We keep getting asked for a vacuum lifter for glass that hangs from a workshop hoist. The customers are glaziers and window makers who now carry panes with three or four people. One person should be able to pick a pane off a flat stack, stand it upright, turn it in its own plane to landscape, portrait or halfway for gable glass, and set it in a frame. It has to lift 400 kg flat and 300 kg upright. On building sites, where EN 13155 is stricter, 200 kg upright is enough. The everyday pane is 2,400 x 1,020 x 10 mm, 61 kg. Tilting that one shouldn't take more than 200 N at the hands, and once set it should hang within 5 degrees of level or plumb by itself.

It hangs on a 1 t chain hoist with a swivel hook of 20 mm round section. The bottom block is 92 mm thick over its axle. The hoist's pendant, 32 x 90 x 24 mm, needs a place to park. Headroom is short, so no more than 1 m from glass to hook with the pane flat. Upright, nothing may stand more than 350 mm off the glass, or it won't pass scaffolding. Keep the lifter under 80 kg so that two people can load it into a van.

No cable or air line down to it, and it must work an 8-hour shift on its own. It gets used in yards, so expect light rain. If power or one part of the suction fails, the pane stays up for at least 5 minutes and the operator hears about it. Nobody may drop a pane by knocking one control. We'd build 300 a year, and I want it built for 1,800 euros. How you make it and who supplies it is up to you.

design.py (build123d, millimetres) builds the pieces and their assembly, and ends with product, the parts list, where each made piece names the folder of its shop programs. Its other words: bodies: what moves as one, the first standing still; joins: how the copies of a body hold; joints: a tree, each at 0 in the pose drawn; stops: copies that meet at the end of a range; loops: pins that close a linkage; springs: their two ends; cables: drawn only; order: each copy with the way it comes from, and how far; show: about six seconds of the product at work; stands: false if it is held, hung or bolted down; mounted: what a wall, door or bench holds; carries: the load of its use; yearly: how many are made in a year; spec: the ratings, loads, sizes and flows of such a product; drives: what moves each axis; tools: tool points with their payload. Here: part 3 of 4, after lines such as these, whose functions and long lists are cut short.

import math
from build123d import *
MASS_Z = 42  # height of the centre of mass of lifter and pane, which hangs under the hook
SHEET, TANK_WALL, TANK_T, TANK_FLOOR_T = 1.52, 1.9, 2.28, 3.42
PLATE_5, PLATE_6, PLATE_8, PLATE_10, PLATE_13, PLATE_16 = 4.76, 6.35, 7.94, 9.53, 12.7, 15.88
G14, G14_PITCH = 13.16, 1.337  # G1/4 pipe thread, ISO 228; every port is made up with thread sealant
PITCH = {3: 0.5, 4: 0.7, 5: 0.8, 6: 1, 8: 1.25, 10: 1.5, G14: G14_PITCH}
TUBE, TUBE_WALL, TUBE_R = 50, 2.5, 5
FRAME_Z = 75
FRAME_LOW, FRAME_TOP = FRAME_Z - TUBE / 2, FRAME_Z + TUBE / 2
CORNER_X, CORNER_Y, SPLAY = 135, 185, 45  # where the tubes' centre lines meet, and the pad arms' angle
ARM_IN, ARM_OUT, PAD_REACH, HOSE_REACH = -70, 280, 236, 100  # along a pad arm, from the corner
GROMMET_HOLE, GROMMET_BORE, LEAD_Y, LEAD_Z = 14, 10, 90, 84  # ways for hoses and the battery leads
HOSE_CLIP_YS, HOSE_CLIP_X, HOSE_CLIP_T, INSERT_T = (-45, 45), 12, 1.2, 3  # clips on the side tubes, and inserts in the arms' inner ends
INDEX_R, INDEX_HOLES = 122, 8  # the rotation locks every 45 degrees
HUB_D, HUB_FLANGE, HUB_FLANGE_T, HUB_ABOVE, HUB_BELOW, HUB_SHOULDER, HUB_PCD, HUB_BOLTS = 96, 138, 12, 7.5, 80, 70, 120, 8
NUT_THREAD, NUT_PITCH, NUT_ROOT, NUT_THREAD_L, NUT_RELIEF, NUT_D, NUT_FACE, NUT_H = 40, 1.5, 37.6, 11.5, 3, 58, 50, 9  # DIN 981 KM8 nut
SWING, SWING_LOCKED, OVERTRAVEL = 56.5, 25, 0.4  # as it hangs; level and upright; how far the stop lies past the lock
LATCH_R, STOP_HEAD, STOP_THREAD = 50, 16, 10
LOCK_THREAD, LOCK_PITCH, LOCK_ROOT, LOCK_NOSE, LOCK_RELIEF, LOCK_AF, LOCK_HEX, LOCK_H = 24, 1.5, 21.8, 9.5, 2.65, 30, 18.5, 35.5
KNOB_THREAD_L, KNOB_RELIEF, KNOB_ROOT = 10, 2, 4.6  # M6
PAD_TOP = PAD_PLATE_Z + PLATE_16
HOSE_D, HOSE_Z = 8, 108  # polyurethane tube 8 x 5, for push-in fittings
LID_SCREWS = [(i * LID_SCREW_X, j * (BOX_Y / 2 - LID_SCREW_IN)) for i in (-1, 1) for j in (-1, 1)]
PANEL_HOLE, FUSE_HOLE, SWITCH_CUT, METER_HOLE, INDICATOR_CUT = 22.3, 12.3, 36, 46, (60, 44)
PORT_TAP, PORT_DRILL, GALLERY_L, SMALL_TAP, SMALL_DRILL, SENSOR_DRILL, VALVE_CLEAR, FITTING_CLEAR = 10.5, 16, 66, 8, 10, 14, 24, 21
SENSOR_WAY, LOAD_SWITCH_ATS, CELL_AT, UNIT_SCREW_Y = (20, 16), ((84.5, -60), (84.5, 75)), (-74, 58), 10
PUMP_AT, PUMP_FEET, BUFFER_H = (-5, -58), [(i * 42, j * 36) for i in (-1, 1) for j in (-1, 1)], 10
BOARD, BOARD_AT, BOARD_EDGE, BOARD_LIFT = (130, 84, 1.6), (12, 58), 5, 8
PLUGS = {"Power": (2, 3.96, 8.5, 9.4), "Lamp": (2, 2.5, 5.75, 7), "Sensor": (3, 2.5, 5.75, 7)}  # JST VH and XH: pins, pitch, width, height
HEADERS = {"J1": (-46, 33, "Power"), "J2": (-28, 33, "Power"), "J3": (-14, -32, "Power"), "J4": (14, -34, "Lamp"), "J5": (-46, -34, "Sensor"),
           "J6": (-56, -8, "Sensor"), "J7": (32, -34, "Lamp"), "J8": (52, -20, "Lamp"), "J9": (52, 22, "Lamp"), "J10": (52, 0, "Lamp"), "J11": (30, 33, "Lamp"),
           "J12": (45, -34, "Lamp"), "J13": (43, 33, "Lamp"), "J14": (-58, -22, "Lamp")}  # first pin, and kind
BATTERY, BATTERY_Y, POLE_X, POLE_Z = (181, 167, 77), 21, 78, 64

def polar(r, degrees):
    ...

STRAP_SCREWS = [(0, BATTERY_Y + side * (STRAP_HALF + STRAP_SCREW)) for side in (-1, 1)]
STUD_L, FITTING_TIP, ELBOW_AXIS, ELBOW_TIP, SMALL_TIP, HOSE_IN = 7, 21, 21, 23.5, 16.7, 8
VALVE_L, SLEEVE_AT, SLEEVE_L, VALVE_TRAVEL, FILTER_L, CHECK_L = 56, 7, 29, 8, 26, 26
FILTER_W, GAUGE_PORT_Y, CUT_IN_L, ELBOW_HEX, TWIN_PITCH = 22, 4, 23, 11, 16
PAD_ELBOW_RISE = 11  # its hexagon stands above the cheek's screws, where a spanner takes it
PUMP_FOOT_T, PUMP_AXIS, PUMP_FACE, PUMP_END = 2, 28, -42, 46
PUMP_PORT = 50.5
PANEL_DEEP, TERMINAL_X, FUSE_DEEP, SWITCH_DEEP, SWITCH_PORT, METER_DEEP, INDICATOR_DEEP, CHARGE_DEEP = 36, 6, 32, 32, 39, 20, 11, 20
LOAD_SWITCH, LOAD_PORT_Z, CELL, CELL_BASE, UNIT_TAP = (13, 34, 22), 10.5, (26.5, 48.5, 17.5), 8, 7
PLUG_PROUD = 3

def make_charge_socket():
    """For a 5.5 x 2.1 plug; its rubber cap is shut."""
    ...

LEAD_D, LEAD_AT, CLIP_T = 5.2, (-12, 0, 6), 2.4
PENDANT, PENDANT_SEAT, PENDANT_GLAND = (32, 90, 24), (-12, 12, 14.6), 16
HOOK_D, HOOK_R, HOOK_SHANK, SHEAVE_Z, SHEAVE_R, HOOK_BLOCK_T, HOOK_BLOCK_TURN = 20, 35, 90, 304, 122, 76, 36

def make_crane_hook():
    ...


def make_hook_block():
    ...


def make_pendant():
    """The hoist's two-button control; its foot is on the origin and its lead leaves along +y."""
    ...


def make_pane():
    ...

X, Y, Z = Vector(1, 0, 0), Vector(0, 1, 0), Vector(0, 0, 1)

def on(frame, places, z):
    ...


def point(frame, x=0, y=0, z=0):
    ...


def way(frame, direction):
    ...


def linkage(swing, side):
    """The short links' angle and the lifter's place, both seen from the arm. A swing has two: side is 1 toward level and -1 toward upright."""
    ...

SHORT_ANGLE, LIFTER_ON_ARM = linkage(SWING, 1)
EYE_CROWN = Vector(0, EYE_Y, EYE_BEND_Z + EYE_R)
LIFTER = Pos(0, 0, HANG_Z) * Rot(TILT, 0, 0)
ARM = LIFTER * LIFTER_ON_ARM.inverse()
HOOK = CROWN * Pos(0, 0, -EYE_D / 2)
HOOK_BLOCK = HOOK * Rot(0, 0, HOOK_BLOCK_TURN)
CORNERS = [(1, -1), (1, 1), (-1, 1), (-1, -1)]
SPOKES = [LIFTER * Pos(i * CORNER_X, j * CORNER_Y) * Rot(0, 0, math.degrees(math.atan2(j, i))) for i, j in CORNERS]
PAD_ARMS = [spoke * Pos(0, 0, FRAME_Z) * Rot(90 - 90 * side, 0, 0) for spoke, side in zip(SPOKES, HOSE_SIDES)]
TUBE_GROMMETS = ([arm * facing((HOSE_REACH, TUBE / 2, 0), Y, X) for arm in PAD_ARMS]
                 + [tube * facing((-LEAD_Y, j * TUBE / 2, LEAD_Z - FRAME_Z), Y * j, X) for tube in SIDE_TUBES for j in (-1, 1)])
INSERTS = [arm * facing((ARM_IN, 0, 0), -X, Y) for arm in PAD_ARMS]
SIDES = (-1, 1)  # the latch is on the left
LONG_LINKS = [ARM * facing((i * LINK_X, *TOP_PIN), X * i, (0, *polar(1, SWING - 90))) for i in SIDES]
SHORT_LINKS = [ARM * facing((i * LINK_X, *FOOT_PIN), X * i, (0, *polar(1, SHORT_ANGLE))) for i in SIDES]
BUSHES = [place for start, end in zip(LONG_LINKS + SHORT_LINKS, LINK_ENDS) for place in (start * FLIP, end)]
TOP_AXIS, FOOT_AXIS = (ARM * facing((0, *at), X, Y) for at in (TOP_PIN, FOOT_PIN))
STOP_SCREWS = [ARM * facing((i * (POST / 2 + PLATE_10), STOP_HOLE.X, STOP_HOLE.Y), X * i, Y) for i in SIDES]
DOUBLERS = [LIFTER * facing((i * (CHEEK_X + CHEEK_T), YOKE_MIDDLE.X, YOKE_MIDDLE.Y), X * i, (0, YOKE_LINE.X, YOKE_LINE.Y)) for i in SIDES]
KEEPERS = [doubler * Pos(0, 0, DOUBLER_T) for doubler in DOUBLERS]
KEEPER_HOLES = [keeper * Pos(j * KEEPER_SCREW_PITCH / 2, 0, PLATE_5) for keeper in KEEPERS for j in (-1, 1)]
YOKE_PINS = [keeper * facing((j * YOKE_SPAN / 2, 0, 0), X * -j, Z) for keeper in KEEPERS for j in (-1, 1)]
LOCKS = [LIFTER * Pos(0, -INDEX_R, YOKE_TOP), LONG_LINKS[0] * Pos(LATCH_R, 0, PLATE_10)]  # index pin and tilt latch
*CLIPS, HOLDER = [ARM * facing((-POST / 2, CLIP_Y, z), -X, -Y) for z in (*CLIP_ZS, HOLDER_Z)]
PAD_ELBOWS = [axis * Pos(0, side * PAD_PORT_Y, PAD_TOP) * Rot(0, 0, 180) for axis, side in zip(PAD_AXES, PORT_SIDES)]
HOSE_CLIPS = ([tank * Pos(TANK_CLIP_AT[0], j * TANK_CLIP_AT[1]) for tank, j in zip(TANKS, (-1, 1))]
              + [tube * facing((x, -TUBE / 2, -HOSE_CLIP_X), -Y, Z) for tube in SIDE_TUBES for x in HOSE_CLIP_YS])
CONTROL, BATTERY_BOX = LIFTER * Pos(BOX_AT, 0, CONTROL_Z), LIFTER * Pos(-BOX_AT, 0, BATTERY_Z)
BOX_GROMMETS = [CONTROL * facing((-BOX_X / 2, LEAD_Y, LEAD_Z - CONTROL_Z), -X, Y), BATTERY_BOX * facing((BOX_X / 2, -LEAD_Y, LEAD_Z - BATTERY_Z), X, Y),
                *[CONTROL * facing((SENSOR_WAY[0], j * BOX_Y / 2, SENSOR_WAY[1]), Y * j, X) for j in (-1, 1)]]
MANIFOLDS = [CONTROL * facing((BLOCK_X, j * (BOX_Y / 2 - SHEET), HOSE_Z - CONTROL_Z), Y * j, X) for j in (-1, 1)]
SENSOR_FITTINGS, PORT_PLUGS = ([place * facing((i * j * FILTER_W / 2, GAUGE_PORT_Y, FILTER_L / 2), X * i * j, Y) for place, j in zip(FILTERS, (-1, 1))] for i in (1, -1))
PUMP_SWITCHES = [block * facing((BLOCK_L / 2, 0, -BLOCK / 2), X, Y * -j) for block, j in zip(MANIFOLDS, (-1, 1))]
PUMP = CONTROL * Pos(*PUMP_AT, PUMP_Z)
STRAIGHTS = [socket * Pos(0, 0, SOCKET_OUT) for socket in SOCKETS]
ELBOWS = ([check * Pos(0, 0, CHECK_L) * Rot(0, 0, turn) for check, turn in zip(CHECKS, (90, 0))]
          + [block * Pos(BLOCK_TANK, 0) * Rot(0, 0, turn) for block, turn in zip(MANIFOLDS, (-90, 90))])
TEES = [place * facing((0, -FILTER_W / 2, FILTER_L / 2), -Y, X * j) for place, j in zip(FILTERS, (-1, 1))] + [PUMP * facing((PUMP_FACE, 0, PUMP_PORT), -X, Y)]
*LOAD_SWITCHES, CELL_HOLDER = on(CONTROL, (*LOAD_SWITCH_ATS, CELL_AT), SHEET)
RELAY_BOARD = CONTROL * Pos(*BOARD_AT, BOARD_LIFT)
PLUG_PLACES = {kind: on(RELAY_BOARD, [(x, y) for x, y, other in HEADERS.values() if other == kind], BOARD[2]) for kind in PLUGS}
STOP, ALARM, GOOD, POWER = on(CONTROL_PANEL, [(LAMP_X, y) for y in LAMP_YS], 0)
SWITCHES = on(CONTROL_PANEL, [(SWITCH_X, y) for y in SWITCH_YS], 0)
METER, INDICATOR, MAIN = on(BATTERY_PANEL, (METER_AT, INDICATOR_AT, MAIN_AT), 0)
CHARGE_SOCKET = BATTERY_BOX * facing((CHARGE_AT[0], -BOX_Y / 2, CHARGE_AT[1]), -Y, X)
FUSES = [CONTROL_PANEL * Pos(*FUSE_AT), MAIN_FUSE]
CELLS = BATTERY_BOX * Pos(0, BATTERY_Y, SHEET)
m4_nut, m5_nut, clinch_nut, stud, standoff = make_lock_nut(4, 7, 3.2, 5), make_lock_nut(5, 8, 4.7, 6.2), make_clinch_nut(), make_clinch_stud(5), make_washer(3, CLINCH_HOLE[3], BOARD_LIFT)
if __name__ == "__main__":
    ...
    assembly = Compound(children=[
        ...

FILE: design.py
        *[place * stud for place in on(BATTERY_BOX, STRAP_SCREWS, 0)],  # Strap stud
        *[place * m5_nut for place in on(BATTERY_BOX, STRAP_SCREWS, 2 * SHEET)],  # Strap nut
        CHARGE_SOCKET * make_charge_socket(),  # Charge socket-1
        HOOK * make_crane_hook(),  # Crane hook-1
        HOOK_BLOCK * make_hook_block(),  # Hook block-1
        HOLDER * Pos(PENDANT_SEAT) * make_pendant(),  # Hoist pendant-1
        LIFTER * make_pane(),  # Glass pane-1
    ])


# ---------------------------------------------------------------- hoses and wires


def run(corners, r):
    """Points and directions of a hose or wire that is laid from corner to corner, with bends of radius r."""
    legs = [b - a for a, b in zip(corners, corners[1:])]
    turns = [math.tan(math.radians(a.get_angle(b)) / 2) for a, b in zip(legs, legs[1:])]
    room = [0.99 * leg.length / max(a + b, 1e-6) for leg, a, b in zip(legs, [0] + turns, turns + [0])]
    path = [(corners[0], legs[0].normalized())]
    for k, turn in enumerate(turns):
        cut, before, after = turn * min(r, room[k], room[k + 1]), legs[k].normalized(), legs[k + 1].normalized()
        if cut > 0.1:
            path += [(corners[k + 1] - before * cut, before), (corners[k + 1] + after * cut, after)]
    return path + [(corners[-1], legs[-1].normalized())]


def coil(a, b, first, then, r, turns):
    """A helix about the line from a to b; it starts on the side first and winds toward the side then."""
    steps, path = round(4 * turns), []
    for k in range(steps + 1):
        c, s = polar(1, 90 * k)
        path.append((a + (b - a) * k / steps + (first * c + then * s) * r, ((then * c - first * s) * (2 * math.pi * r * turns) + b - a).normalized()))
    return path


def via(frame, *places):
    return [point(frame, *place) for place in places]


def port(frame, at, direction, straight):
    """The first two corners of a run that leaves a fitting or a terminal."""
    return [point(frame, *at), point(frame, *(Vector(at) + direction * straight))]


def cable(d, finish, path, bodies=("frame",)):
    """The last points belong to the bodies named, one each; all others to the first."""
    owners = [bodies[0]] * (len(path) - len(bodies)) + list(bodies)
    return {"d": d, "finish": finish, "through": [[body, listed(p), listed(t)] for body, (p, t) in zip(owners, path)]}


def listed(vector):
    return [round(v, 3) for v in vector]


HOSE_R, COIL_R, COIL_TURNS, UNDER_Z, CLIPPED, INSERT_STRAIGHT = 26, 26, 4.5, 41, HOSE_D / 2 + HOSE_CLIP_T, 30
COILS = [((105 * i, 372 * j), (205 * i, 330 * j)) for i, j in CORNERS[:3]] + [((-372, -185), (-295, -252))]
COIL_FEEDS = [(-104, 330), (-325, -166)]  # where the far pads' hoses turn in under their coils
SENSOR_LOOPS = [[(8, 12), (10, 43)], [(28, 12), (28, 43), (64, 43)]]  # y and z: slack for lifting the lid
FLANK_X, FLANK_Z = CORNER_X - TUBE / 2 - CLIPPED, FRAME_Z - HOSE_CLIP_X
CROSSINGS = [[(FLANK_X, -76, FLANK_Z), (FLANK_X, 76, FLANK_Z), (-8, 102, 59)], [(-8, 98, FRAME_Z), (-FLANK_X, 76, FLANK_Z), (-FLANK_X, -76, FLANK_Z)]]  # under the deck
PUMP_LOOPS = [[(-68, -8, 54), (-82, -8, 7), (-68, -133.5, 7)], [(-68, -20, 70), (-82, 40, 64), (-68, 95, 58)]]  # slack, so that the pump floats on its buffers


def outlet(fitting, straight=0, side=0, rise=0):
    return port(fitting, (ELBOW_TIP - HOSE_IN, side * TWIN_PITCH / 2, ELBOW_AXIS + rise), X, HOSE_IN + straight)


def spout(fitting, straight):
    return port(fitting, (0, 0, FITTING_TIP - HOSE_IN), Z, HOSE_IN + straight)


def pad_hose(k, feed):
    """From the corners of its feed through a coil inside the ring, which gives the pad its float, to the pad's elbow."""
    a, b = via(LIFTER, *[(*end, FRAME_TOP) for end in COILS[k]])
    up = way(LIFTER, Z)
    out = up.cross(b - a).normalized()
    turns = coil(a, b, out if out.dot(a - point(LIFTER)) > 0 else -out, up, COIL_R, COIL_TURNS)
    (first, entry), (last, leave) = turns[0], turns[-1]
    rise, drop = first - entry * (TUBE - CLIPPED), last + leave * (FRAME_TOP - PAD_TOP - ELBOW_AXIS - PAD_ELBOW_RISE)
    path = run(feed + [rise, first], HOSE_R) + turns[1:-1] + run([last, drop, *outlet(PAD_ELBOWS[k], 12, rise=PAD_ELBOW_RISE)[::-1]], HOSE_R)
    return cable(HOSE_D, "black rubber", path, ("frame", f"pad {k + 1}"))


def vacuum_circuit(n):
    """One valve feeds the pad beside it and, through two hollow arms, the pad across the frame; that hose is drawn in on a wire before the inserts go on."""
    j, near, far = (-1, 1)[n], PAD_ARMS[n], PAD_ARMS[n + 2]
    inside = [(HOSE_REACH, -8, 0), (ARM_IN + 30, 0, 0), (ARM_IN - INSERT_STRAIGHT, 0, 0)]
    across = (outlet(TEES[n], side=-j)[:1] + via(near, (HOSE_REACH, 65, 0), *inside) + via(LIFTER, *CROSSINGS[n]) + via(far, *inside[::-1], (HOSE_REACH, 58, 0))
              + via(LIFTER, (*COIL_FEEDS[n], FRAME_LOW + CLIPPED)))
    beside = outlet(TEES[n], 22, j) + via(LIFTER, (238, j * 240, UNDER_Z), (180, j * 288, UNDER_Z)) + via(HOSE_CLIPS[n], (0, j * -34, CLIPPED), (0, j * 14, CLIPPED))
    tank = spout(STRAIGHTS[n], HOSE_R) + via(LIFTER, (148, j * 264, UNDER_Z)) + outlet(ELBOWS[2 + n], HOSE_Z - ELBOW_TIP - UNDER_Z)[::-1]
    pump = outlet(TEES[2], side=-j)[:1] + via(CONTROL, *PUMP_LOOPS[n]) + outlet(ELBOWS[n])[:1]
    switch_ports = [port(LOAD_SWITCHES[n], (0, side * (LOAD_SWITCH[1] / 2 - HOSE_IN), LOAD_PORT_Z), Y * side, HOSE_IN)[0] for side in (j, -j)]
    way_in = (port(SENSOR_FITTINGS[n], (0, 0, SMALL_TIP - HOSE_IN), Z, HOSE_IN + 22) + via(BOX_GROMMETS[2 + n], (0, 0, 28), (0, 0, -22))
              + via(CONTROL, (LOAD_SWITCH_ATS[n][0], j * 128, SHEET + LOAD_PORT_Z)) + switch_ports[:1])
    sensor = switch_ports[1:] + via(CONTROL, *[(LOAD_SWITCH_ATS[n][0], *at) for at in SENSOR_LOOPS[n]]) + port(SWITCHES[n], (17 - HOSE_IN, 0, -SWITCH_PORT), X, HOSE_IN + 24)[::-1]
    return [pad_hose(n, beside), pad_hose(n + 2, across), cable(HOSE_D, "black rubber", run(tank, HOSE_R)), cable(HOSE_D, "blue plastic", run(pump, HOSE_R)),
            cable(4, "blue plastic", run(way_in, 14)), cable(4, "blue plastic", run(sensor, 14))]


def wire(d, colour, start, between, end):
    return cable(d, f"{colour} plastic", run(start + between + end[::-1], 3.5 * d))


def header(name, pin, rise):
    x, y, kind = HEADERS[name]
    _, pitch, _, high = PLUGS[kind]
    return port(RELAY_BOARD, (x + pin * pitch, y, BOARD[2] + high + PLUG_PROUD), Z, rise)


def tab(fitting, side, straight=12, x=TERMINAL_X, deep=PANEL_DEEP):
    return port(fitting, (side * x, 0, -deep), -Z, straight)


def fuse_tab(n, side, straight=12):
    return tab(FUSES[n], side, straight, 3.5, FUSE_DEEP)


def pole(side, dx=0, straight=22):
    return port(CELLS, (side * POLE_X + dx, -BATTERY[1] / 2, POLE_Z), -Y, straight)


def charge_tab(side, straight):
    return tab(CHARGE_SOCKET, side, straight, 3.5, CHARGE_DEEP)


def supply_way(offset):
    """From the battery box through both side tubes and round the hub into the control box."""
    return via(LIFTER, *[(x, y, LEAD_Z + offset) for x, y in ((-205, -LEAD_Y), (30, -LEAD_Y), (85, -40), (85, LEAD_Y), (195, LEAD_Y))])


PAIR = ((-1, "red"), (1, "black"))
LAMP_LOOPS = [(STOP, "J4", ((75, -50), (75, 0))), (ALARM, "J7", ((80, -38), (78, 22))), (GOOD, "J8", ((8, 32), (8, 48))), (POWER, "J9", ((8, 84), (8, 72)))]
WIRES = [
    wire(3, "red", pole(-1, 0, 16), via(BATTERY_BOX, (-46, -80, 60)), fuse_tab(1, -1, 16)),
    wire(3, "black", pole(1), via(BATTERY_BOX, (46, -LEAD_Y, 60), (46, -LEAD_Y, 18)) + supply_way(-1.8), header("J1", 1, 10.5)),
    wire(2, "red", charge_tab(-1, 14), [], fuse_tab(1, 1, 14)),
    wire(2, "black", charge_tab(1, 14), via(BATTERY_BOX, (82, -100, 44)), pole(1, 4, 14)),
    # Three leads go to the battery box's lid. Each has a loop beside the battery, so that the lid lifts 300 mm and is laid aside; their tags pull off.
    wire(3, "red", fuse_tab(1, 1, 30), via(BATTERY_BOX, (76, -124, 14), (80, -140, 76), (-22, -128, 83), (-22, 108, 83), (-60, 108, 83), (-66, 124, 48)), tab(MAIN, -1, 16)),
    wire(3, "red", tab(MAIN, 1, 16), via(BATTERY_BOX, (30, 136, 48), (40, 116, 90), (40, -140, 90), (-76, -140, 86), (-76, -136, 12), (10, -LEAD_Y, 22)) + supply_way(1.8),
         header("J1", 0, 14)),
    wire(2, "black", pole(1, -4, 12), via(BATTERY_BOX, (60, -118, 66), (-50, -118, 56), (-50, -104, 22), (30, -76, 30), (20, -76, 68)), tab(METER, 1, 12, deep=METER_DEEP)),
    wire(2, "red", tab(MAIN, 1, 8), via(BATTERY_BOX, (-16, 124, 56), (-19, 110, 86), (-19, -60, 86), (-34, -76, 72)), tab(METER, -1, 8, deep=METER_DEEP)),
    wire(2, "red", tab(MAIN, 1, 22), via(BATTERY_BOX, (20, 124, 42), (22, 112, 92)), port(INDICATOR, (INDICATOR_CUT[0] / 2, 6, -7), X, 18)),
    wire(2, "black", tab(METER, 1, 8, deep=METER_DEEP), via(BATTERY_BOX, (-30, -86, 72), (24, -70, 93)), port(INDICATOR, (INDICATOR_CUT[0] / 2, -6, -7), X, 21)),

    # What is fixed in the control box's lid has a loop, so that the lid lifts 70 mm and can be unplugged.
    *[wire(3, "red", fuse_tab(0, side, 16), via(CONTROL, (-30 + 3.5 * side, 139 - 2 * side, 33), (14 - 3 * side, 139 - 2 * side, 33), (14 - 3 * side, 106 + 2 * side, 35)), header("J2", pin, 13))
      for pin, side in enumerate((-1, 1))],
    *[wire(3, colour, port(PUMP, (PUMP_END + 5, -6 * side, 12), X, 18 + 4 * side), via(CONTROL, (64 + 4 * side, -4 + 2 * side, 24)), header("J3", pin, 14 + 4 * pin))
      for pin, (side, colour) in enumerate(PAIR)],
    *[wire(1.6, colour, tab(fitting, side, 12), via(CONTROL, *[(x + side, y + side, 34) for x, y in loop]), header(name, pin, 14))
      for fitting, name, loop in LAMP_LOOPS for pin, (side, colour) in enumerate(PAIR)],
    *[wire(3, "grey", port(fitting, (-10, 0, -SWITCH_DEEP - 3), -Z, 14), via(CONTROL, *[(-84, y, 32) for y in loop]), header(name, 1, 12))
      for fitting, name, loop in zip(SWITCHES, ("J5", "J6"), ((-4, 34), (78, 42)))],
    *[wire(1.6, colour, port(switch, (3.5 * side, 0, CUT_IN_L), Z, 7), via(CONTROL, (89, y, 58 + 3.5 * side), (76, y, 49 + side)), header(name, pin, 16))
      for switch, name, y in zip(PUMP_SWITCHES, ("J10", "J11"), (54, 106)) for pin, (side, colour) in enumerate(PAIR)],
    *[wire(1.6, colour, port(switch, (3.5 * side, 0, LOAD_SWITCH[2] + 5), Z, 10 + 2 * side), [], header(name, pin, 19 + 2 * side))
      for switch, name in zip(LOAD_SWITCHES, ("J12", "J13")) for pin, (side, colour) in enumerate(PAIR)],
    *[wire(1.6, colour, port(CELL_HOLDER, (-side * TERMINAL_X, -CELL[1] / 2 - 6, CELL_BASE + 5), -Y, 8), via(CONTROL, (CELL_AT[0] - side * TERMINAL_X, 20, 33 + 2 * side)),
           header("J14", pin, 13 + 2 * side)) for pin, (side, colour) in enumerate(PAIR)],
]

LEAD_COIL_TOP, LEAD_COIL_FOOT, LEAD_COIL_R, LEAD_TURNS = (-90, 60, 160), (-36, 2, 530), 15, 12


def pendant_lead():
    """The hoist's own 24 V control lead, which has no tie to the lifter's circuit."""
    turns = coil(point(HOOK_BLOCK, *LEAD_COIL_TOP), point(ARM, *LEAD_COIL_FOOT), way(HOOK_BLOCK, -X), way(HOOK_BLOCK, -Y), LEAD_COIL_R, LEAD_TURNS)
    back = (HOOK_BLOCK_T + LEAD_D) / 2
    start = run([*via(HOOK_BLOCK, (-30, back, SHEAVE_Z + SHEAVE_R - 20), (-60, back + 6, SHEAVE_Z - 50)), turns[0][0] - turns[0][1] * 24, turns[0][0]], 16)
    down = ([point(CLIPS[1], *(Vector(LEAD_AT) + Y * 50)), point(CLIPS[0], *(Vector(LEAD_AT) - Y * 22))]
            + port(HOLDER, Vector(PENDANT_SEAT) + Y * (PENDANT[1] + PENDANT_GLAND), Y, 16)[::-1])
    rest = turns[1:-1] + run([turns[-1][0], turns[-1][0] + turns[-1][1] * 18, *down], 16)
    return cable(LEAD_D, "black rubber", start + rest, ["crane"] * len(start) + ["arm"] * len(rest))


# ---------------------------------------------------------------- product


def each(name, *numbers):
    """Copies by name: each("Pin", 3) is Pin-1 to Pin-3, and each("Pin", 4, 6) is Pin-4 to Pin-6."""
    first, last = (1, *numbers)[-2:]
    return [f"{name}-{k}" for k in range(first, last + 1)]


def made(folder, material, finish, *threads):
    return {"folder": folder, "material": material, "finish": finish, **({"threads": list(threads)} if threads else {})}


def bought(name, material, finish, grams, *threads, **words):
    return {"bought": name, "material": material, "finish": finish, "grams": grams, **({"threads": list(threads)} if threads else {}), **words}


def thread(male, d, z0, z1, pitch=None):
    return {"male": male, "d": d, "pitch": pitch or PITCH[d], "from": [0, 0, z0], "to": [0, 0, z1]}


def tapped_port(top):
    return thread(False, G14, top, top - PORT_TAP)


def put(copies, frame, direction, travel):
    return {"put": [copies] if isinstance(copies, str) else copies, "from": listed(way(frame, direction)), "travel": travel}


def put_each(name, places, direction, travel, first=1):
    return [put(f"{name}-{k}", place, direction, travel) for k, place in enumerate(places, first)]


def group(name, first, *steps):
    return {"group": name, "steps": [{"put": [first] if isinstance(first, str) else first}, *steps]}


def joint(name, kind, base, moves, frame, axis, **words):
    return {"name": name, "type": kind, "on": base, "moves": moves, "at": listed(point(frame)), "axis": listed(way(frame, axis)), **words}


def hanging(swing, side):
    """The tilt at a swing of the long links, and the rock that then brings the centre of mass under the hook."""
    short, lifter = linkage(swing, side)
    plumb = way(ARM, EYE_CROWN - point(lifter, z=MASS_Z))
    return {"tilt": round(SHORT_ANGLE - short, 2), "rock": round(math.degrees(math.atan2(plumb.Y, plumb.Z)), 2)}


def flow(start, end):
    return {"of": "air", "bar": VACUUM_BAR, "in": listed(start), "out": listed(end), "bore": 4}


S235, S355, DC01, ALLOY, AL6061, AL5052 = "mild steel S235", "structural steel S355", "steel DC01", "alloy steel 42CrMo4", "aluminium 6061-T6", "aluminium 5052-H32"
STAINLESS, YELLOW, ZINC, BLACK, BRASS = "stainless steel 304", "#f2a60d paint", "zinc steel", "black plastic", "nickel"
STUD, PANEL_THREAD = thread(True, G14, 0, -STUD_L), thread(True, 22, 0, -14, 1)
UNIT_THREADS = [{**thread(False, 4, 0, 0), "from": [0, y, 0], "to": [0, y, UNIT_TAP]} for y in (-UNIT_SCREW_Y, UNIT_SCREW_Y)]
BEARING, VALVE, GAUGE = "taper roller bearing 30208, 40 x 80 x 19.75", "hand slide valve 3/2 with a sprung safety catch, G1/4, for vacuum", "back-entry vacuum gauge 50, -1 to 0 bar, G1/4"
VACUUM_SWITCH, VOLTMETER, CHARGE = "digital vacuum switch, -1 to 0 bar, 12 V, NPN output 125 mA", "round panel voltmeter 0 to 15 V", "state-of-charge panel meter, 12 V 10 mA"
CRANE, PUMP_UNIT = "hook block of a chain hoist, 1 t, with swivel hook", "twin-head diaphragm vacuum pump with DC motor, 12 V 42 W, 3000 rpm, 30 l/min, -0.85 bar, starts under vacuum"
PANEL_UNITS = [("Stop button", "Stop cap", "latching stop button 22 mm, 1 NC, 12 V 3 A", "red plastic"),
               ("Alarm lamp", "Red lens", "signal lamp with buzzer 22 mm, LED, 12 V 30 mA, sounds from 6 V, red", "red plastic"),
               ("Vacuum lamp", "Green lens", "signal lamp 22 mm, LED, 12 V 20 mA, green", "green plastic"),
               ("Power lamp", "White lens", "signal lamp 22 mm, LED, 12 V 20 mA, white", "white plastic"),
               ("Main switch", "Main knob", "rotary main switch 22 mm, 12 V 20 A", BLACK)]
LENSES = {lens: lamp for lamp, lens, *_ in PANEL_UNITS[1:4]}

PIECES = {
    "Deck plate": made("deck_plate", S355, YELLOW),
    "Side tube": made("side_tube", S355, YELLOW),
    "End tube": made("end_tube", S355, YELLOW),
    "Tank boss": made("tank_boss", S235, YELLOW),
    "Pad arm": made("pad_arm", S355, YELLOW),
    "Box carrier": made("box_carrier", S235, YELLOW),
    "Ring post": made("ring_post", S355, YELLOW),
    "Ring": made("ring", S355, YELLOW),
    "Hub": made("hub", S355, "blackened steel"),
    "Spindle": made("spindle", ALLOY, "blackened steel"),
    "Spindle cap": made("spindle_cap", S355, ZINC),
    "Yoke base": made("yoke_base", S355, YELLOW, {**thread(False, LOCK_THREAD, 0, 0, LOCK_PITCH), "from": [0, -INDEX_R, PLATE_13], "to": [0, -INDEX_R, 0]}),
    "Yoke boss": made("yoke_boss", S355, YELLOW),
    "Yoke cheek": made("yoke_cheek", S355, YELLOW),
    "Cheek doubler": made("cheek_doubler", S355, YELLOW),
    "Lock body": made("lock_body", ALLOY, "blackened steel", thread(True, LOCK_THREAD, -LOCK_RELIEF, -LOCK_NOSE, LOCK_PITCH)),
    "Lock pin": made("lock_pin", ALLOY, "blackened steel"),
    "Index spring": made("index_spring", STAINLESS, "stainless steel"),
    "Latch spring": made("latch_spring", STAINLESS, "stainless steel"),
    "Latch link": made("latch_link", S355, YELLOW, {**thread(False, LOCK_THREAD, 0, 0, LOCK_PITCH), "from": [LATCH_R, 0, PLATE_10], "to": [LATCH_R, 0, 0]}),
    "Long link": made("long_link", S355, YELLOW),
    "Short link": made("short_link", S355, YELLOW),
    "Tilt pin": made("tilt_pin", ALLOY, ZINC),
    "Foot pin": made("foot_pin", ALLOY, ZINC),
    "Yoke pin": made("yoke_pin", ALLOY, ZINC),
    "Keeper plate": made("keeper_plate", S235, YELLOW),
    "Arm post": made("arm_post", S355, YELLOW),
    "Arm stub": made("arm_stub", S355, YELLOW),
    "Stub plate": made("stub_plate", S235, YELLOW),
    "Lifting eye": made("lifting_eye", S355, YELLOW),
    "Fork plate": made("fork_plate", S355, YELLOW),
    "Pad rubber": made("pad_rubber", "rubber NBR", "#dcd8d2 rubber"),
    "Pad plate": made("pad_plate", AL6061, "aluminium"),
    "Pad cheek": made("pad_cheek", AL5052, "aluminium"),
    "Pad spring": made("pad_spring", STAINLESS, "stainless steel"),
    "Tank floor": made("tank_floor", S235, YELLOW),
    "Tank shell": made("tank_shell", S235, YELLOW),
    "Tank top": made("tank_top", S235, YELLOW),
    "Gauge well": made("gauge_well", S235, YELLOW),
    "Tank socket": made("tank_socket", S235, YELLOW),
    "Control tray": made("control_tray", DC01, YELLOW),
    "Battery tray": made("battery_tray", DC01, YELLOW),
    "Control lid": made("control_lid", DC01, YELLOW),
    "Battery lid": made("battery_lid", DC01, YELLOW),
    "Rating plate": made("rating_plate", AL5052, "white paint"),
    "Battery strap": made("battery_strap", DC01, ZINC),
    "Battery cushion": made("battery_cushion", "foam", "black foam"),
    "Manifold": made("manifold", AL6061, "aluminium"),
    "Relay board": made("relay_board", "FR4", "green plastic"),
    # Screws that have no lock washer or lock nut go in with threadlocker, except on the lids; so do the lock bodies and their knobs.
    "Stop screw": {"bought": "ISO4762 M10x16"},
    "Hub screw": {"bought": "ISO4762 M8x20"},
    "Cap screw": {"bought": "ISO4762 M8x30"},
    "Tank screw": {"bought": "ISO4762 M8x16"},
    "Keeper screw": {"bought": "ISO4762 M6x16", "finish": "blackened steel"},
    "Pad screw": {"bought": "ISO4762 M6x16", "finish": "blackened steel"},
    "Board screw": {"bought": "ISO4762 M3x6"},
    "Tray screw": {"bought": "ISO7380 M6x10"},
    "Clip screw": {"bought": "ISO7380 M4x8"},
    "Box screw": {"bought": "ISO7380 M4x8"},
    "Port plug": {"bought": "ISO4026 M5x5"},
    "Pump nut": {"bought": "ISO10511 M4"},
    "Strap nut": {"bought": "ISO7040 M5"},
    "Clinch nut": {"bought": "CLINCH M4"},
    "Strap stud": {"bought": "STUD M5x12"},
    "Standoff": {"bought": "STANDOFF M3x8"},
    "Clevis washer": {"bought": "ISO7089 M12"},
    "Cap washer": bought("wedge lock washer pair DIN 25201-4, M8", "spring steel", ZINC, 1.5),
    "Keeper washer": bought("wedge lock washer pair DIN 25201-4, M6", "spring steel", ZINC, 0.7),
    "Tilt bush": bought("flanged composite bush 20 x 23 x 11.5, flange 30", "mild steel strip with sintered bronze and PTFE lining", "tin-plated steel", 12),
    "Circlip": bought("shaft circlip DIN 471 20 x 1.2, groove 19 x 1.3", "spring steel", "blackened spring steel", 1.3, flexible=True),
    "Shim ring": bought("shim ring 20 x 28 x 1, steel, DIN 988", "steel strip, cold rolled", "steel", 2.4),
    "Clevis pin": bought("clevis pin ISO2341 B 12 x 75, 3.2 mm cross hole, zinc-plated", "free-cutting steel", ZINC, 75),
    "Spring clip": bought("spring cotter clip DIN 11024, 2.5 mm, for a 12 mm pin", "spring steel", ZINC, 4, flexible=True),
    "Spindle key": bought("parallel key DIN 6885 A 12 x 8 x 28", "steel C45", "steel", 19),
    "Slotted nut": bought("slotted lock nut DIN 981 KM8, M40 x 1.5", "steel C45", "steel", 85, thread(False, NUT_THREAD, 0, NUT_H, NUT_PITCH)),
    "Tab washer": bought("tab washer DIN 5406 MB8", "mild steel", "steel", 12),
    "Bearing outer ring": bought(BEARING, "bearing steel 100Cr6", "ground steel", 139),
    "Bearing inner ring": bought(BEARING, "bearing steel 100Cr6", "ground steel", 281),
    "Shaft seal": bought("rotary shaft seal 60 x 80 x 8, type A, nbr", "rubber", "black rubber", 39),
    "Dust cap": bought("sealing end cap 80 x 10, nbr on steel", "rubber", "black rubber", 45),
    "Ball knob": bought("ball knob DIN 319 C25, M6, black", "phenolic plastic", BLACK, 11, thread(False, 6, 0, KNOB_THREAD_L + 1)),
    "Tube grommet": bought("rubber grommet, bore 10, for a 14 mm hole in 2.5 mm", "rubber", "black rubber", 1.2, flexible=True),
    "Box grommet": bought("rubber grommet, bore 10, for a 14 mm hole in 1.5 mm", "rubber", "black rubber", 1, flexible=True),
    "Lead clip": bought("open snap clip for 5 mm cable, screw-on, nylon", "PA6", BLACK, 1),
    "Pendant holder": bought("holder cup for a hoist's pendant, with a drain", "PA6", "#f2a60d plastic", 18),
    "Hose clip": bought("nylon P-clip 8 mm, 10 wide, M4, black", "PA6", BLACK, 0.75, flexible=True),
    "Tube insert": bought("ribbed insert for tube 50 x 50 x 2.5, with a 10 mm hose way", "LDPE", BLACK, 10),
    "Pad screen": bought("suction cup screen 16 mm, stainless", "stainless steel 304", "stainless steel", 2),
    "Vacuum gauge": bought(GAUGE, "ABS", "#4a55b0 plastic", 70, thread(True, G14, 0, -11)),
    "Gauge dial": bought(GAUGE, "aluminium", "#7088d0 paint", 3),
    "Slide valve": bought(VALVE, "brass", BRASS, 80, STUD, tapped_port(VALVE_L)),
    "Valve sleeve": bought(VALVE, "aluminium", "#7a1e14 paint", 25),
    "Valve catch": bought(VALVE, "aluminium", "#7a1e14 paint", 3),
    "Line filter": bought("angle vacuum filter G1/4 with hydrophobic membrane, swivel nipple and two M5 gauge ports", "aluminium", "aluminium", 28, STUD,
                          {**tapped_port(0), "from": [0, -FILTER_W / 2, FILTER_L / 2], "to": [0, PORT_TAP - FILTER_W / 2, FILTER_L / 2]},
                          *[{**thread(False, 5, 0, 0), "from": [i * FILTER_W / 2, GAUGE_PORT_Y, FILTER_L / 2], "to": [i * 4, GAUGE_PORT_Y, FILTER_L / 2]} for i in SIDES]),
    "Load switch": bought("in-line vacuum switch for 4 mm tube, 1 NO, closes at -0.2 bar, 12 V 1 A", "PBT-GF30", BLACK, 16, *UNIT_THREADS),
    "Pump switch": bought("miniature vacuum switch M5, adjustable, 1 NC, 12 V 1 A", "brass", BRASS, 18, thread(True, 5, 0, -5)),
    "Check valve": bought("vacuum check valve G1/4, opens at 0.02 bar", "brass", BRASS, 40, STUD, tapped_port(CHECK_L)),
    "Straight fitting": bought("push-in pneumatic fitting G1/4, 8 mm tube, straight, 10 bar", "brass", BRASS, 16, STUD),
    "Elbow fitting": bought("push-in swivel elbow G1/4, 8 mm tube, for vacuum", "brass", BLACK, 24, STUD),
    "Pad elbow": bought("push-in long swivel elbow G1/4, 8 mm tube, for vacuum", "brass", BLACK, 36, STUD),
    "Tee fitting": bought("push-in swivel branch elbow G1/4, two 8 mm outlets side by side, for vacuum", "brass", BLACK, 30, STUD),
    "Sensor fitting": bought("push-in pneumatic fitting M5, 4 mm tube, straight, 10 bar", "brass", BRASS, 5, thread(True, 5, 0, -4)),
    "Vacuum pump": bought(PUMP_UNIT, "aluminium", "aluminium", 620,
                          {**tapped_port(0), "from": [PUMP_FACE, 0, PUMP_PORT], "to": [PUMP_FACE + PORT_TAP, 0, PUMP_PORT]}),
    "Pump rotor": bought(PUMP_UNIT, "electrical steel", "steel", 280),
    "Pump buffer": bought("rubber buffer mount 10 x 10 M4, two studs 10 mm", ZINC, "black rubber", 4, thread(True, 4, 0, -10), thread(True, 4, BUFFER_H, BUFFER_H + 10)),
    **{name: bought(unit, "PA6", BLACK, 18, PANEL_THREAD) for name, _, unit, _ in PANEL_UNITS},
    **{name: bought(unit, "PC", finish, 4) for _, name, unit, finish in PANEL_UNITS},
    **{f"{kind} {part}": bought(f"keyed board {part} JST {'VH, 10' if pitch > 3 else 'XH, 3'} A, {pins} pins", "PA6", "white plastic", round(0.04 * pins * pitch * width / 4, 1))
       for kind, (pins, pitch, width, _) in PLUGS.items() for part in ("socket", "plug")},
    "Panel nut": bought("ring nut M22 x 1", "PA6", BLACK, 2, thread(False, 22, 0, -5, 1)),
    "Vacuum switch": bought(VACUUM_SWITCH, "PBT-GF30", "#2848a8 plastic", 60),
    "Switch display": bought(VACUUM_SWITCH, "PC", "#6fa0d8 plastic", 1),
    "Pump fuse": bought("panel fuse holder with a 5 x 20 slow fuse, 5 A", "PA6", BLACK, 8, thread(True, 12, 0, -10, 1)),
    "Main fuse": bought("panel fuse holder with a 5 x 20 slow fuse, 10 A", "PA6", BLACK, 8, thread(True, 12, 0, -10, 1)),
    "Fuse nut": bought("panel nut M12 x 1", "PA6", BLACK, 1, thread(False, 12, 0, 3, 1)),
    "Voltmeter": bought(VOLTMETER, "ABS", "grey plastic", 45),
    "Voltmeter dial": bought(VOLTMETER, "aluminium", "white paint", 3),
    "Charge indicator": bought(CHARGE, "ABS", "white plastic", 50),
    "Charge display": bought(CHARGE, "PC", "#607080 plastic", 1),
    "Battery": bought("sealed lead battery 12 V 18 Ah, 181 x 77 x 167", "ABS", BLACK, 5400),
    "Charge socket": bought("DC panel socket 5.5 x 2.1 with rubber cap, M12 x 1, 12 V 5 A", "PA6", BLACK, 6, thread(True, 12, 0, -10, 1)),
    "Back-up cell": bought("alkaline battery, 9 V block PP3, IEC 6LR61", "steel", "dark grey paint", 46),
    "Cell holder": bought("battery holder for a 9 V block, with solder tags", "PA6", BLACK, 14, *UNIT_THREADS),
    "Crane hook": bought(CRANE, ALLOY, "white paint", 570, prop=True),
    "Hook block": bought(CRANE, S355, "white paint", 6000, prop=True),
    "Hoist pendant": bought("two-button pendant of a chain hoist, 24 V", "ABS", "#f2a60d plastic", 110, prop=True),
    "Glass pane": bought("float glass 2400 x 1020 x 10", "glass", "clear", 61200, prop=True),
}

# The green lamp needs -0.65 bar, at which a pad's 292 mm lip holds 4.35 kN. The rating plate gives three loads:
# 400 kg flat, which either circuit alone holds 2.2 times; 300 kg upright, which dry friction of 0.5 holds 3.0 times, and 1.5 times on one circuit;
# and 220 kg upright on building sites, where EN 13155 asks twice the load of each circuit.
PAYLOAD_KG, VACUUM_BAR = 400, 0.73
FOUR, TWO = range(1, 5), (1, 2)
LEVEL, MIDWAY, UPRIGHT = hanging(SWING_LOCKED, 1), hanging(66, -1), hanging(SWING_LOCKED, -1)
TILT_STOPS = [hanging(SWING_LOCKED - OVERTRAVEL, side)["tilt"] for side in (1, -1)]
BOARD_SOCKETS, BOARD_PLUGS = ([copy for kind, places in PLUG_PLACES.items() for copy in each(f"{kind} {part}", len(places))] for part in ("socket", "plug"))
ON_FRAME = {  # what turns with the frame, by its number of copies
    1: ("Deck plate", "Ring", "Hub", "Shaft seal", "Dust cap", "Control tray", "Battery tray", "Control lid", "Battery lid", "Rating plate", "Vacuum pump", "Relay board",
        *[unit[0] for unit in PANEL_UNITS], *LENSES, "Voltmeter", "Voltmeter dial", "Charge indicator", "Charge display", "Battery", "Battery strap",
        "Charge socket", "Cell holder", "Back-up cell", "Pump fuse", "Main fuse",
        "Glass pane"),
    2: ("Side tube", "End tube", "Bearing outer ring", "Tank floor", "Tank shell", "Tank top", "Gauge well", "Tank socket", "Vacuum gauge", "Gauge dial", "Pump switch", "Manifold",
        "Slide valve", "Line filter", "Check valve", "Sensor fitting", "Straight fitting", "Vacuum switch", "Switch display", "Strap stud", "Strap nut",
        "Port plug", "Load switch"),
    3: ("Tee fitting", "Battery cushion", "Fuse nut"),
    4: ("Pad arm", "Box carrier", "Ring post", "Pad spring", "Tank boss", "Tank screw", "Pump buffer", "Box grommet", "Elbow fitting", "Tube insert"),
    5: ("Panel nut",),
    6: ("Standoff", "Board screw", "Hose clip"),
    8: ("Tube grommet", "Hub screw", "Clevis pin", "Clevis washer", "Spring clip", "Tray screw", "Clinch nut", "Pump nut"),
    18: ("Box screw",),
}
BODIES = {
    "crane": ["Hook block-1"],
    "hook": ["Crane hook-1"],
    "arm": ["Arm post-1", "Arm stub-1", "Stub plate-1", "Lifting eye-1", *each("Fork plate", 2), *each("Stop screw", 2), "Tilt pin-1", "Foot pin-1", *each("Shim ring", 2),
            *each("Circlip", 4), *each("Lead clip", 2), "Pendant holder-1", *each("Clip screw", 3), "Hoist pendant-1"],
    "latch link": ["Latch link-1", *each("Tilt bush", 2), "Lock body-2", "Latch spring-1"],
    "long link": ["Long link-1", *each("Tilt bush", 3, 4)],
    **{f"short link {k}": [f"Short link-{k}", *each("Tilt bush", 2 * k + 3, 2 * k + 4)] for k in TWO},
    "yoke": ["Yoke base-1", "Yoke boss-1", *each("Yoke cheek", 2), *each("Cheek doubler", 2), "Lock body-1", "Index spring-1", *each("Yoke pin", 4), *each("Keeper plate", 2),
             *each("Keeper washer", 4), *each("Keeper screw", 4), "Spindle-1", "Spindle key-1", "Spindle cap-1", *each("Cap washer", 2), *each("Cap screw", 2),
             *each("Bearing inner ring", 2), "Tab washer-1", "Slotted nut-1"],
    "frame": [copy for count, names in ON_FRAME.items() for name in names for copy in each(name, count)] + each("Clip screw", 4, 9) + BOARD_SOCKETS + BOARD_PLUGS,
    "index pin": ["Lock pin-1", "Ball knob-1"],
    "tilt latch": ["Lock pin-2", "Ball knob-2"],
    **{f"pad {k}": [f"Pad rubber-{k}", f"Pad plate-{k}", f"Pad screen-{k}", f"Pad elbow-{k}", *each("Pad cheek", 2 * k - 1, 2 * k), *each("Pad screw", 6 * k - 5, 6 * k)] for k in FOUR},
    **{f"sleeve {k}": [f"Valve sleeve-{k}"] for k in TWO},
    **{f"catch {k}": [f"Valve catch-{k}"] for k in TWO},
    "pump rotor": ["Pump rotor-1"],
    "stop cap": ["Stop cap-1"],
    "main knob": ["Main knob-1"],
}

# MIG welds throughout; those of the tanks are gas-tight.
WELDS = [*[("Deck plate-1", tube) for tube in each("Side tube", 2) + each("End tube", 2) + each("Pad arm", 4)],
         *[(f"Pad arm-{k}", f"Side tube-{(3 - i) // 2}") for k, (i, j) in enumerate(CORNERS, 1)],
         *[(f"Pad arm-{k}", f"End tube-{(3 + j) // 2}") for k, (i, j) in enumerate(CORNERS, 1)],
         *[(f"{part}-{k}", f"{tube}-{(k + 1) // 2}") for k in FOUR for part, tube in (("Box carrier", "Side tube"), ("Tank boss", "End tube"))],
         *[(f"Ring post-{k}", other) for k in FOUR for other in (f"Pad arm-{k}", "Ring-1")],
         *[("Yoke base-1", other) for other in ("Yoke boss-1", *each("Yoke cheek", 2))],
         *zip(each("Cheek doubler", 2), each("Yoke cheek", 2)),
         *[("Arm stub-1", other) for other in ("Arm post-1", "Stub plate-1", "Lifting eye-1")],
         *[(fork, "Arm post-1") for fork in each("Fork plate", 2)],
         *[(f"Tank shell-{k}", f"{other}-{k}") for k in TWO for other in ("Tank floor", "Tank top", "Tank socket")],
         *[(f"Tank top-{k}", f"Gauge well-{k}") for k in TWO]]
LINKS = ["Latch link-1", "Long link-1", *each("Short link", 2)]
PRESSED = [*[("Hub-1", other) for other in (*each("Bearing outer ring", 2), "Shaft seal-1", "Dust cap-1")],
           *[(cone, "Spindle-1") for cone in each("Bearing inner ring", 2)],
           *[(bush, LINKS[k // 2]) for k, bush in enumerate(each("Tilt bush", 8))],
           *zip(each("Tube insert", 4), each("Pad arm", 4)),
           *[(f"Pad screen-{k}", f"Pad rubber-{k}") for k in FOUR],
           *[(part, "Control tray-1") for part in each("Clinch nut", 4) + each("Standoff", 6)],
           *[(part, "Battery tray-1") for part in (*each("Clinch nut", 5, 8), *each("Strap stud", 2))],
           *zip(BOARD_PLUGS, BOARD_SOCKETS)]  # plugs are pushed in by hand and pull out again
SNAPPED = [*zip(each("Tube grommet", 8), each("Pad arm", 4) + sorted(2 * each("Side tube", 2))), *[(f"Box grommet-{k}", "Control tray-1") for k in (1, 3, 4)], ("Box grommet-2", "Battery tray-1"),
           *[(switch, "Control lid-1") for switch in each("Vacuum switch", 2)], ("Voltmeter-1", "Battery lid-1"), ("Charge indicator-1", "Battery lid-1"),
           ("Back-up cell-1", "Cell holder-1"), *zip(each("Circlip", 4), 2 * ["Tilt pin-1"] + 2 * ["Foot pin-1"])]
GLUED = [("Rating plate-1", "Control lid-1"), ("Battery cushion-1", "Battery strap-1"), *[(foam, "Battery tray-1") for foam in each("Battery cushion", 2, 3)],
         # These faces come fixed in their bought instruments
         *[(f"{face}-{k}", f"{case}-{k}") for k in TWO for face, case in (("Gauge dial", "Vacuum gauge"), ("Switch display", "Vacuum switch"))],
         ("Voltmeter dial-1", "Voltmeter-1"), ("Charge display-1", "Charge indicator-1")]
JOINS = [*[[*pair, kind] for pairs, kind in ((WELDS, "weld"), (PRESSED, "press"), (SNAPPED, "snap"), (GLUED, "glue")) for pair in pairs],
         *[[f"Pad rubber-{k}", f"Pad plate-{k}", "overmould"] for k in FOUR],
         *[[socket, "Relay board-1", "solder"] for socket in BOARD_SOCKETS],
         *[[f"Spring clip-{k}", f"Clevis pin-{k}", "clamp"] for k in range(1, 9)],
         ["Hoist pendant-1", "Pendant holder-1", "rests"]]


def lock_group(k, name, spring):
    lock = LOCKS[k - 1]
    return group(name, f"Lock body-{k}", put(spring, lock, -Z, 50), put(f"Lock pin-{k}", lock, -Z, 75), put(f"Ball knob-{k}", lock, Z, 15))


def tank_steps(k):
    return [group(f"tank {k}", f"Tank floor-{k}", put(f"Tank shell-{k}", LIFTER, Z, 20), put(f"Tank socket-{k}", LIFTER, X, 15), put(f"Tank top-{k}", LIFTER, Z, 20),
                  put(f"Gauge well-{k}", LIFTER, Z, 55), put([f"Vacuum gauge-{k}", f"Gauge dial-{k}"], LIFTER, Z, 55), put(f"Straight fitting-{k}", LIFTER, X, 15),
                  put(f"Hose clip-{k}", LIFTER, Z, 12), put(f"Clip screw-{3 + k}", LIFTER, Z, 12)),
            put(f"@tank {k}", LIFTER, -Z, 140), put(each("Tank screw", 2 * k - 1, 2 * k), LIFTER, -Z, 25)]


def manifold_steps(k):
    block = MANIFOLDS[k - 1]
    return [group(f"manifold {k}", f"Manifold-{k}", put(f"Check valve-{k}", block, -X, 15), put(f"Elbow fitting-{k}", block, -X, 15), put(f"Pump switch-{k}", block, X, 10)),
            {"put": [f"@manifold {k}"], "path": [listed(way(block, -Z * 24)), listed(way(LIFTER, Z * 120))]},
            put(each("Box screw", 7 + 2 * k, 8 + 2 * k), block, Z, 15), put(f"Elbow fitting-{2 + k}", block, Z, 15),
            put([f"Slide valve-{k}", f"Valve sleeve-{k}", f"Valve catch-{k}"], block, Z, 15),
            group(f"filter {k}", f"Line filter-{k}", put(f"Tee fitting-{k}", LIFTER, -Z, 15), put(f"Sensor fitting-{k}", LIFTER, -X, 10), put(f"Port plug-{k}", LIFTER, X, 10)),
            put(f"@filter {k}", block, Z, 20)]


def clinch_steps(first):
    """The nuts go under the ears from inside the open tray."""
    return [{"put": [f"Clinch nut-{k}"], "path": [listed(way(LIFTER, move)) for move in (-Z * 8, -Y * math.copysign(25, y), Z * 30)]} for k, (x, y) in enumerate(LID_SCREWS, first)]


def pad_steps(k):
    pins = 2 * k - 1, 2 * k
    return [group(f"pad {k}", f"Pad plate-{k}", put(f"Pad rubber-{k}", LIFTER, -Z, 40), put(f"Pad screen-{k}", LIFTER, -Z, 20), put(each("Pad cheek", *pins), LIFTER, Z, 20),
                  put(each("Pad screw", 6 * k - 5, 6 * k), LIFTER, Z, 20), put(f"Pad elbow-{k}", LIFTER, Z, 20), put(f"Pad spring-{k}", LIFTER, Z, 80)),
            put(f"@pad {k}", LIFTER, -Z, 90), put(each("Clevis pin", *pins), SPOKES[k - 1], Y, 80),
            {"put": each("Clevis washer", *pins), "path": [listed(way(SPOKES[k - 1], move)) for move in (-Y * 12, X * 150)]},
            put(each("Spring clip", *pins), LIFTER, Z, 30)]


ORDER = [
    {"put": ["Deck plate-1"]},
    put(each("Pad arm", 4), LIFTER, -Z, 60), put(each("Side tube", 2) + each("End tube", 2), LIFTER, -Z, 60),
    put(each("Tank boss", 4), LIFTER, -Z, 25), put(each("Box carrier", 2), LIFTER, -Z, 20), put(each("Box carrier", 3, 4), LIFTER, -X, 20),
    put(each("Ring post", 4), LIFTER, Z, 20), put("Ring-1", LIFTER, Z, 30),
    *put_each("Tube grommet", TUBE_GROMMETS, Z, 10), *put_each("Tube insert", INSERTS, Z, 18),
    *put_each("Hose clip", HOSE_CLIPS[2:], Z, 12, 3), *put_each("Clip screw", HOSE_CLIPS[2:], Z, 12, 6),
    group("spindle", "Spindle-1", put("Bearing inner ring-2", LIFTER, -Z, 80)),
    group("hub", "Hub-1", put("Bearing outer ring-1", LIFTER, -Z, 45), put("Bearing outer ring-2", LIFTER, Z, 40), put("@spindle", LIFTER, Z, 90),
          put("Bearing inner ring-1", LIFTER, -Z, 45), put("Tab washer-1", LIFTER, -Z, 25), put("Slotted nut-1", LIFTER, -Z, 25), put("Dust cap-1", LIFTER, -Z, 20),
          put("Shaft seal-1", LIFTER, Z, 55), put("Spindle key-1", LIFTER, Y, 15)),
    put("@hub", LIFTER, -Z, 110), put(each("Hub screw", HUB_BOLTS), LIFTER, -Z, 80),
    *[step for k in TWO for step in tank_steps(k)],
    group("control tray", "Control tray-1", *clinch_steps(1), put(each("Standoff", 6), LIFTER, -Z, 15), put("Box grommet-1", LIFTER, -X, 10),
          *put_each("Box grommet", BOX_GROMMETS[2:], Z, 10, 3), put([*each("Load switch", 2), "Cell holder-1"], LIFTER, Z, 90), put(each("Box screw", 13, 18), LIFTER, -Z, 15)),
    put("@control tray", LIFTER, Z, 130), put(each("Tray screw", 4), LIFTER, Z, 15),
    *[step for k in TWO for step in manifold_steps(k)],
    group("pump", ["Vacuum pump-1", "Pump rotor-1"], put("Tee fitting-3", LIFTER, -X, 15), put(each("Pump buffer", 4), LIFTER, -Z, 15), put(each("Pump nut", 5, 8), LIFTER, Z, 15)),
    put("@pump", LIFTER, Z, 130), put(each("Pump nut", 4), LIFTER, -Z, 15),
    group("board", "Relay board-1", put(BOARD_SOCKETS, LIFTER, Z, 10)),
    put("@board", LIFTER, Z, 120), put(each("Board screw", 6), LIFTER, Z, 15), put(BOARD_PLUGS, LIFTER, Z, 15), put("Back-up cell-1", LIFTER, Z, 90),
    group("control lid", "Control lid-1", *[put([f"{name}-1", f"{cap}-1"], LIFTER, Z, 45) for name, cap, *_ in PANEL_UNITS[:4]], put(each("Panel nut", 4), LIFTER, -Z, 45),
          *[put([f"Vacuum switch-{k}", f"Switch display-{k}"], LIFTER, Z, 50) for k in TWO], put("Pump fuse-1", LIFTER, Z, 40), put("Fuse nut-1", LIFTER, -Z, 40),
          put("Rating plate-1", LIFTER, Z, 10)),
    put("@control lid", LIFTER, Z, 80), put(each("Box screw", 4), LIFTER, Z, 15),
    group("battery tray", "Battery tray-1", *clinch_steps(5), put(each("Strap stud", 2), LIFTER, -Z, 15), put("Box grommet-2", LIFTER, X, 10),
          put("Charge socket-1", LIFTER, -Y, 30), put("Fuse nut-3", LIFTER, Y, 24),
          put("Main fuse-1", LIFTER, -X, 40), put("Fuse nut-2", LIFTER, X, 34), put(each("Battery cushion", 2, 3), LIFTER, Z, 90)),
    put("@battery tray", LIFTER, Z, 110), put(each("Tray screw", 5, 8), LIFTER, Z, 15),
    put("Battery-1", LIFTER, Z, 110), group("strap", "Battery strap-1", put("Battery cushion-1", LIFTER, -Z, 90)), put("@strap", LIFTER, Z, 110), put(each("Strap nut", 2), LIFTER, Z, 15),
    group("battery lid", "Battery lid-1", put(["Voltmeter-1", "Voltmeter dial-1"], LIFTER, Z, 30), put(["Charge indicator-1", "Charge display-1"], LIFTER, Z, 20),
          put(["Main switch-1", "Main knob-1"], LIFTER, Z, 45), put("Panel nut-5", LIFTER, -Z, 45)),
    put("@battery lid", LIFTER, Z, 60), put(each("Box screw", 5, 8), LIFTER, Z, 15),
    *[step for k in FOUR for step in pad_steps(k)],
    lock_group(1, "index pin", "Index spring-1"),
    group("yoke", "Yoke base-1", put("Yoke boss-1", LIFTER, Z, 25), put(each("Yoke cheek", 2), LIFTER, Z, 20), *put_each("Cheek doubler", DOUBLERS, Z, 20),
          put("@index pin", LIFTER, Z, 35)),
    put("@yoke", LIFTER, Z, 70), put("Spindle cap-1", LIFTER, Z, 100), put(each("Cap washer", 2), LIFTER, Z, 10), put(each("Cap screw", 2), LIFTER, Z, 40),
    *[group(f"link {k + 1}", bar, *put_each("Tilt bush", BUSHES[2 * k:2 * k + 2], Z, 15, 2 * k + 1)) for k, bar in enumerate(LINKS)],
    group("arm", "Arm post-1", put("Arm stub-1", ARM, Y, 70), put("Stub plate-1", ARM, Y, 15), put("Lifting eye-1", ARM, Z, 70), put("Fork plate-1", ARM, -X, 15),
          put("Fork plate-2", ARM, X, 15), *put_each("Stop screw", STOP_SCREWS, Z, 22),
          put([*each("Lead clip", 2), "Pendant holder-1"], ARM, -X, 15), put(each("Clip screw", 3), ARM, -X, 15),
          put(["Tilt pin-1", "Foot pin-1"], ARM, X, 120), put(each("Circlip", 3, 4), FOOT_AXIS, Y, 30),
          *[put(f"@link {k}", place, Z, 25) for k, place in enumerate(LONG_LINKS + SHORT_LINKS, 1)],
          *put_each("Shim ring", LONG_LINKS, Z, 10), *put_each("Circlip", LONG_LINKS, Z, 10)),
    put("@arm", LIFTER, Z, 160), *put_each("Yoke pin", YOKE_PINS, X, 40), *put_each("Keeper plate", KEEPERS, Y, 30),
    *put_each("Keeper washer", KEEPER_HOLES, Z, 10), *put_each("Keeper screw", KEEPER_HOLES, Z, 20),
    lock_group(2, "tilt latch", "Latch spring-1"), put("@tilt latch", LIFTER, -X, 25),
    {"put": ["Crane hook-1", "Hook block-1"], "path": [[0, 0, -20], [0, 8, -14], [0, 20, -26], [0, 200, 0]]},
    put("Hoist pendant-1", ARM, Z, 40), put("Glass pane-1", LIFTER, -Z, 100),
]

product = {
    "name": "Vacuum glass lifter",
    "yearly": 300,
    "pieces": PIECES,
    "bodies": BODIES,
    "joins": JOINS,
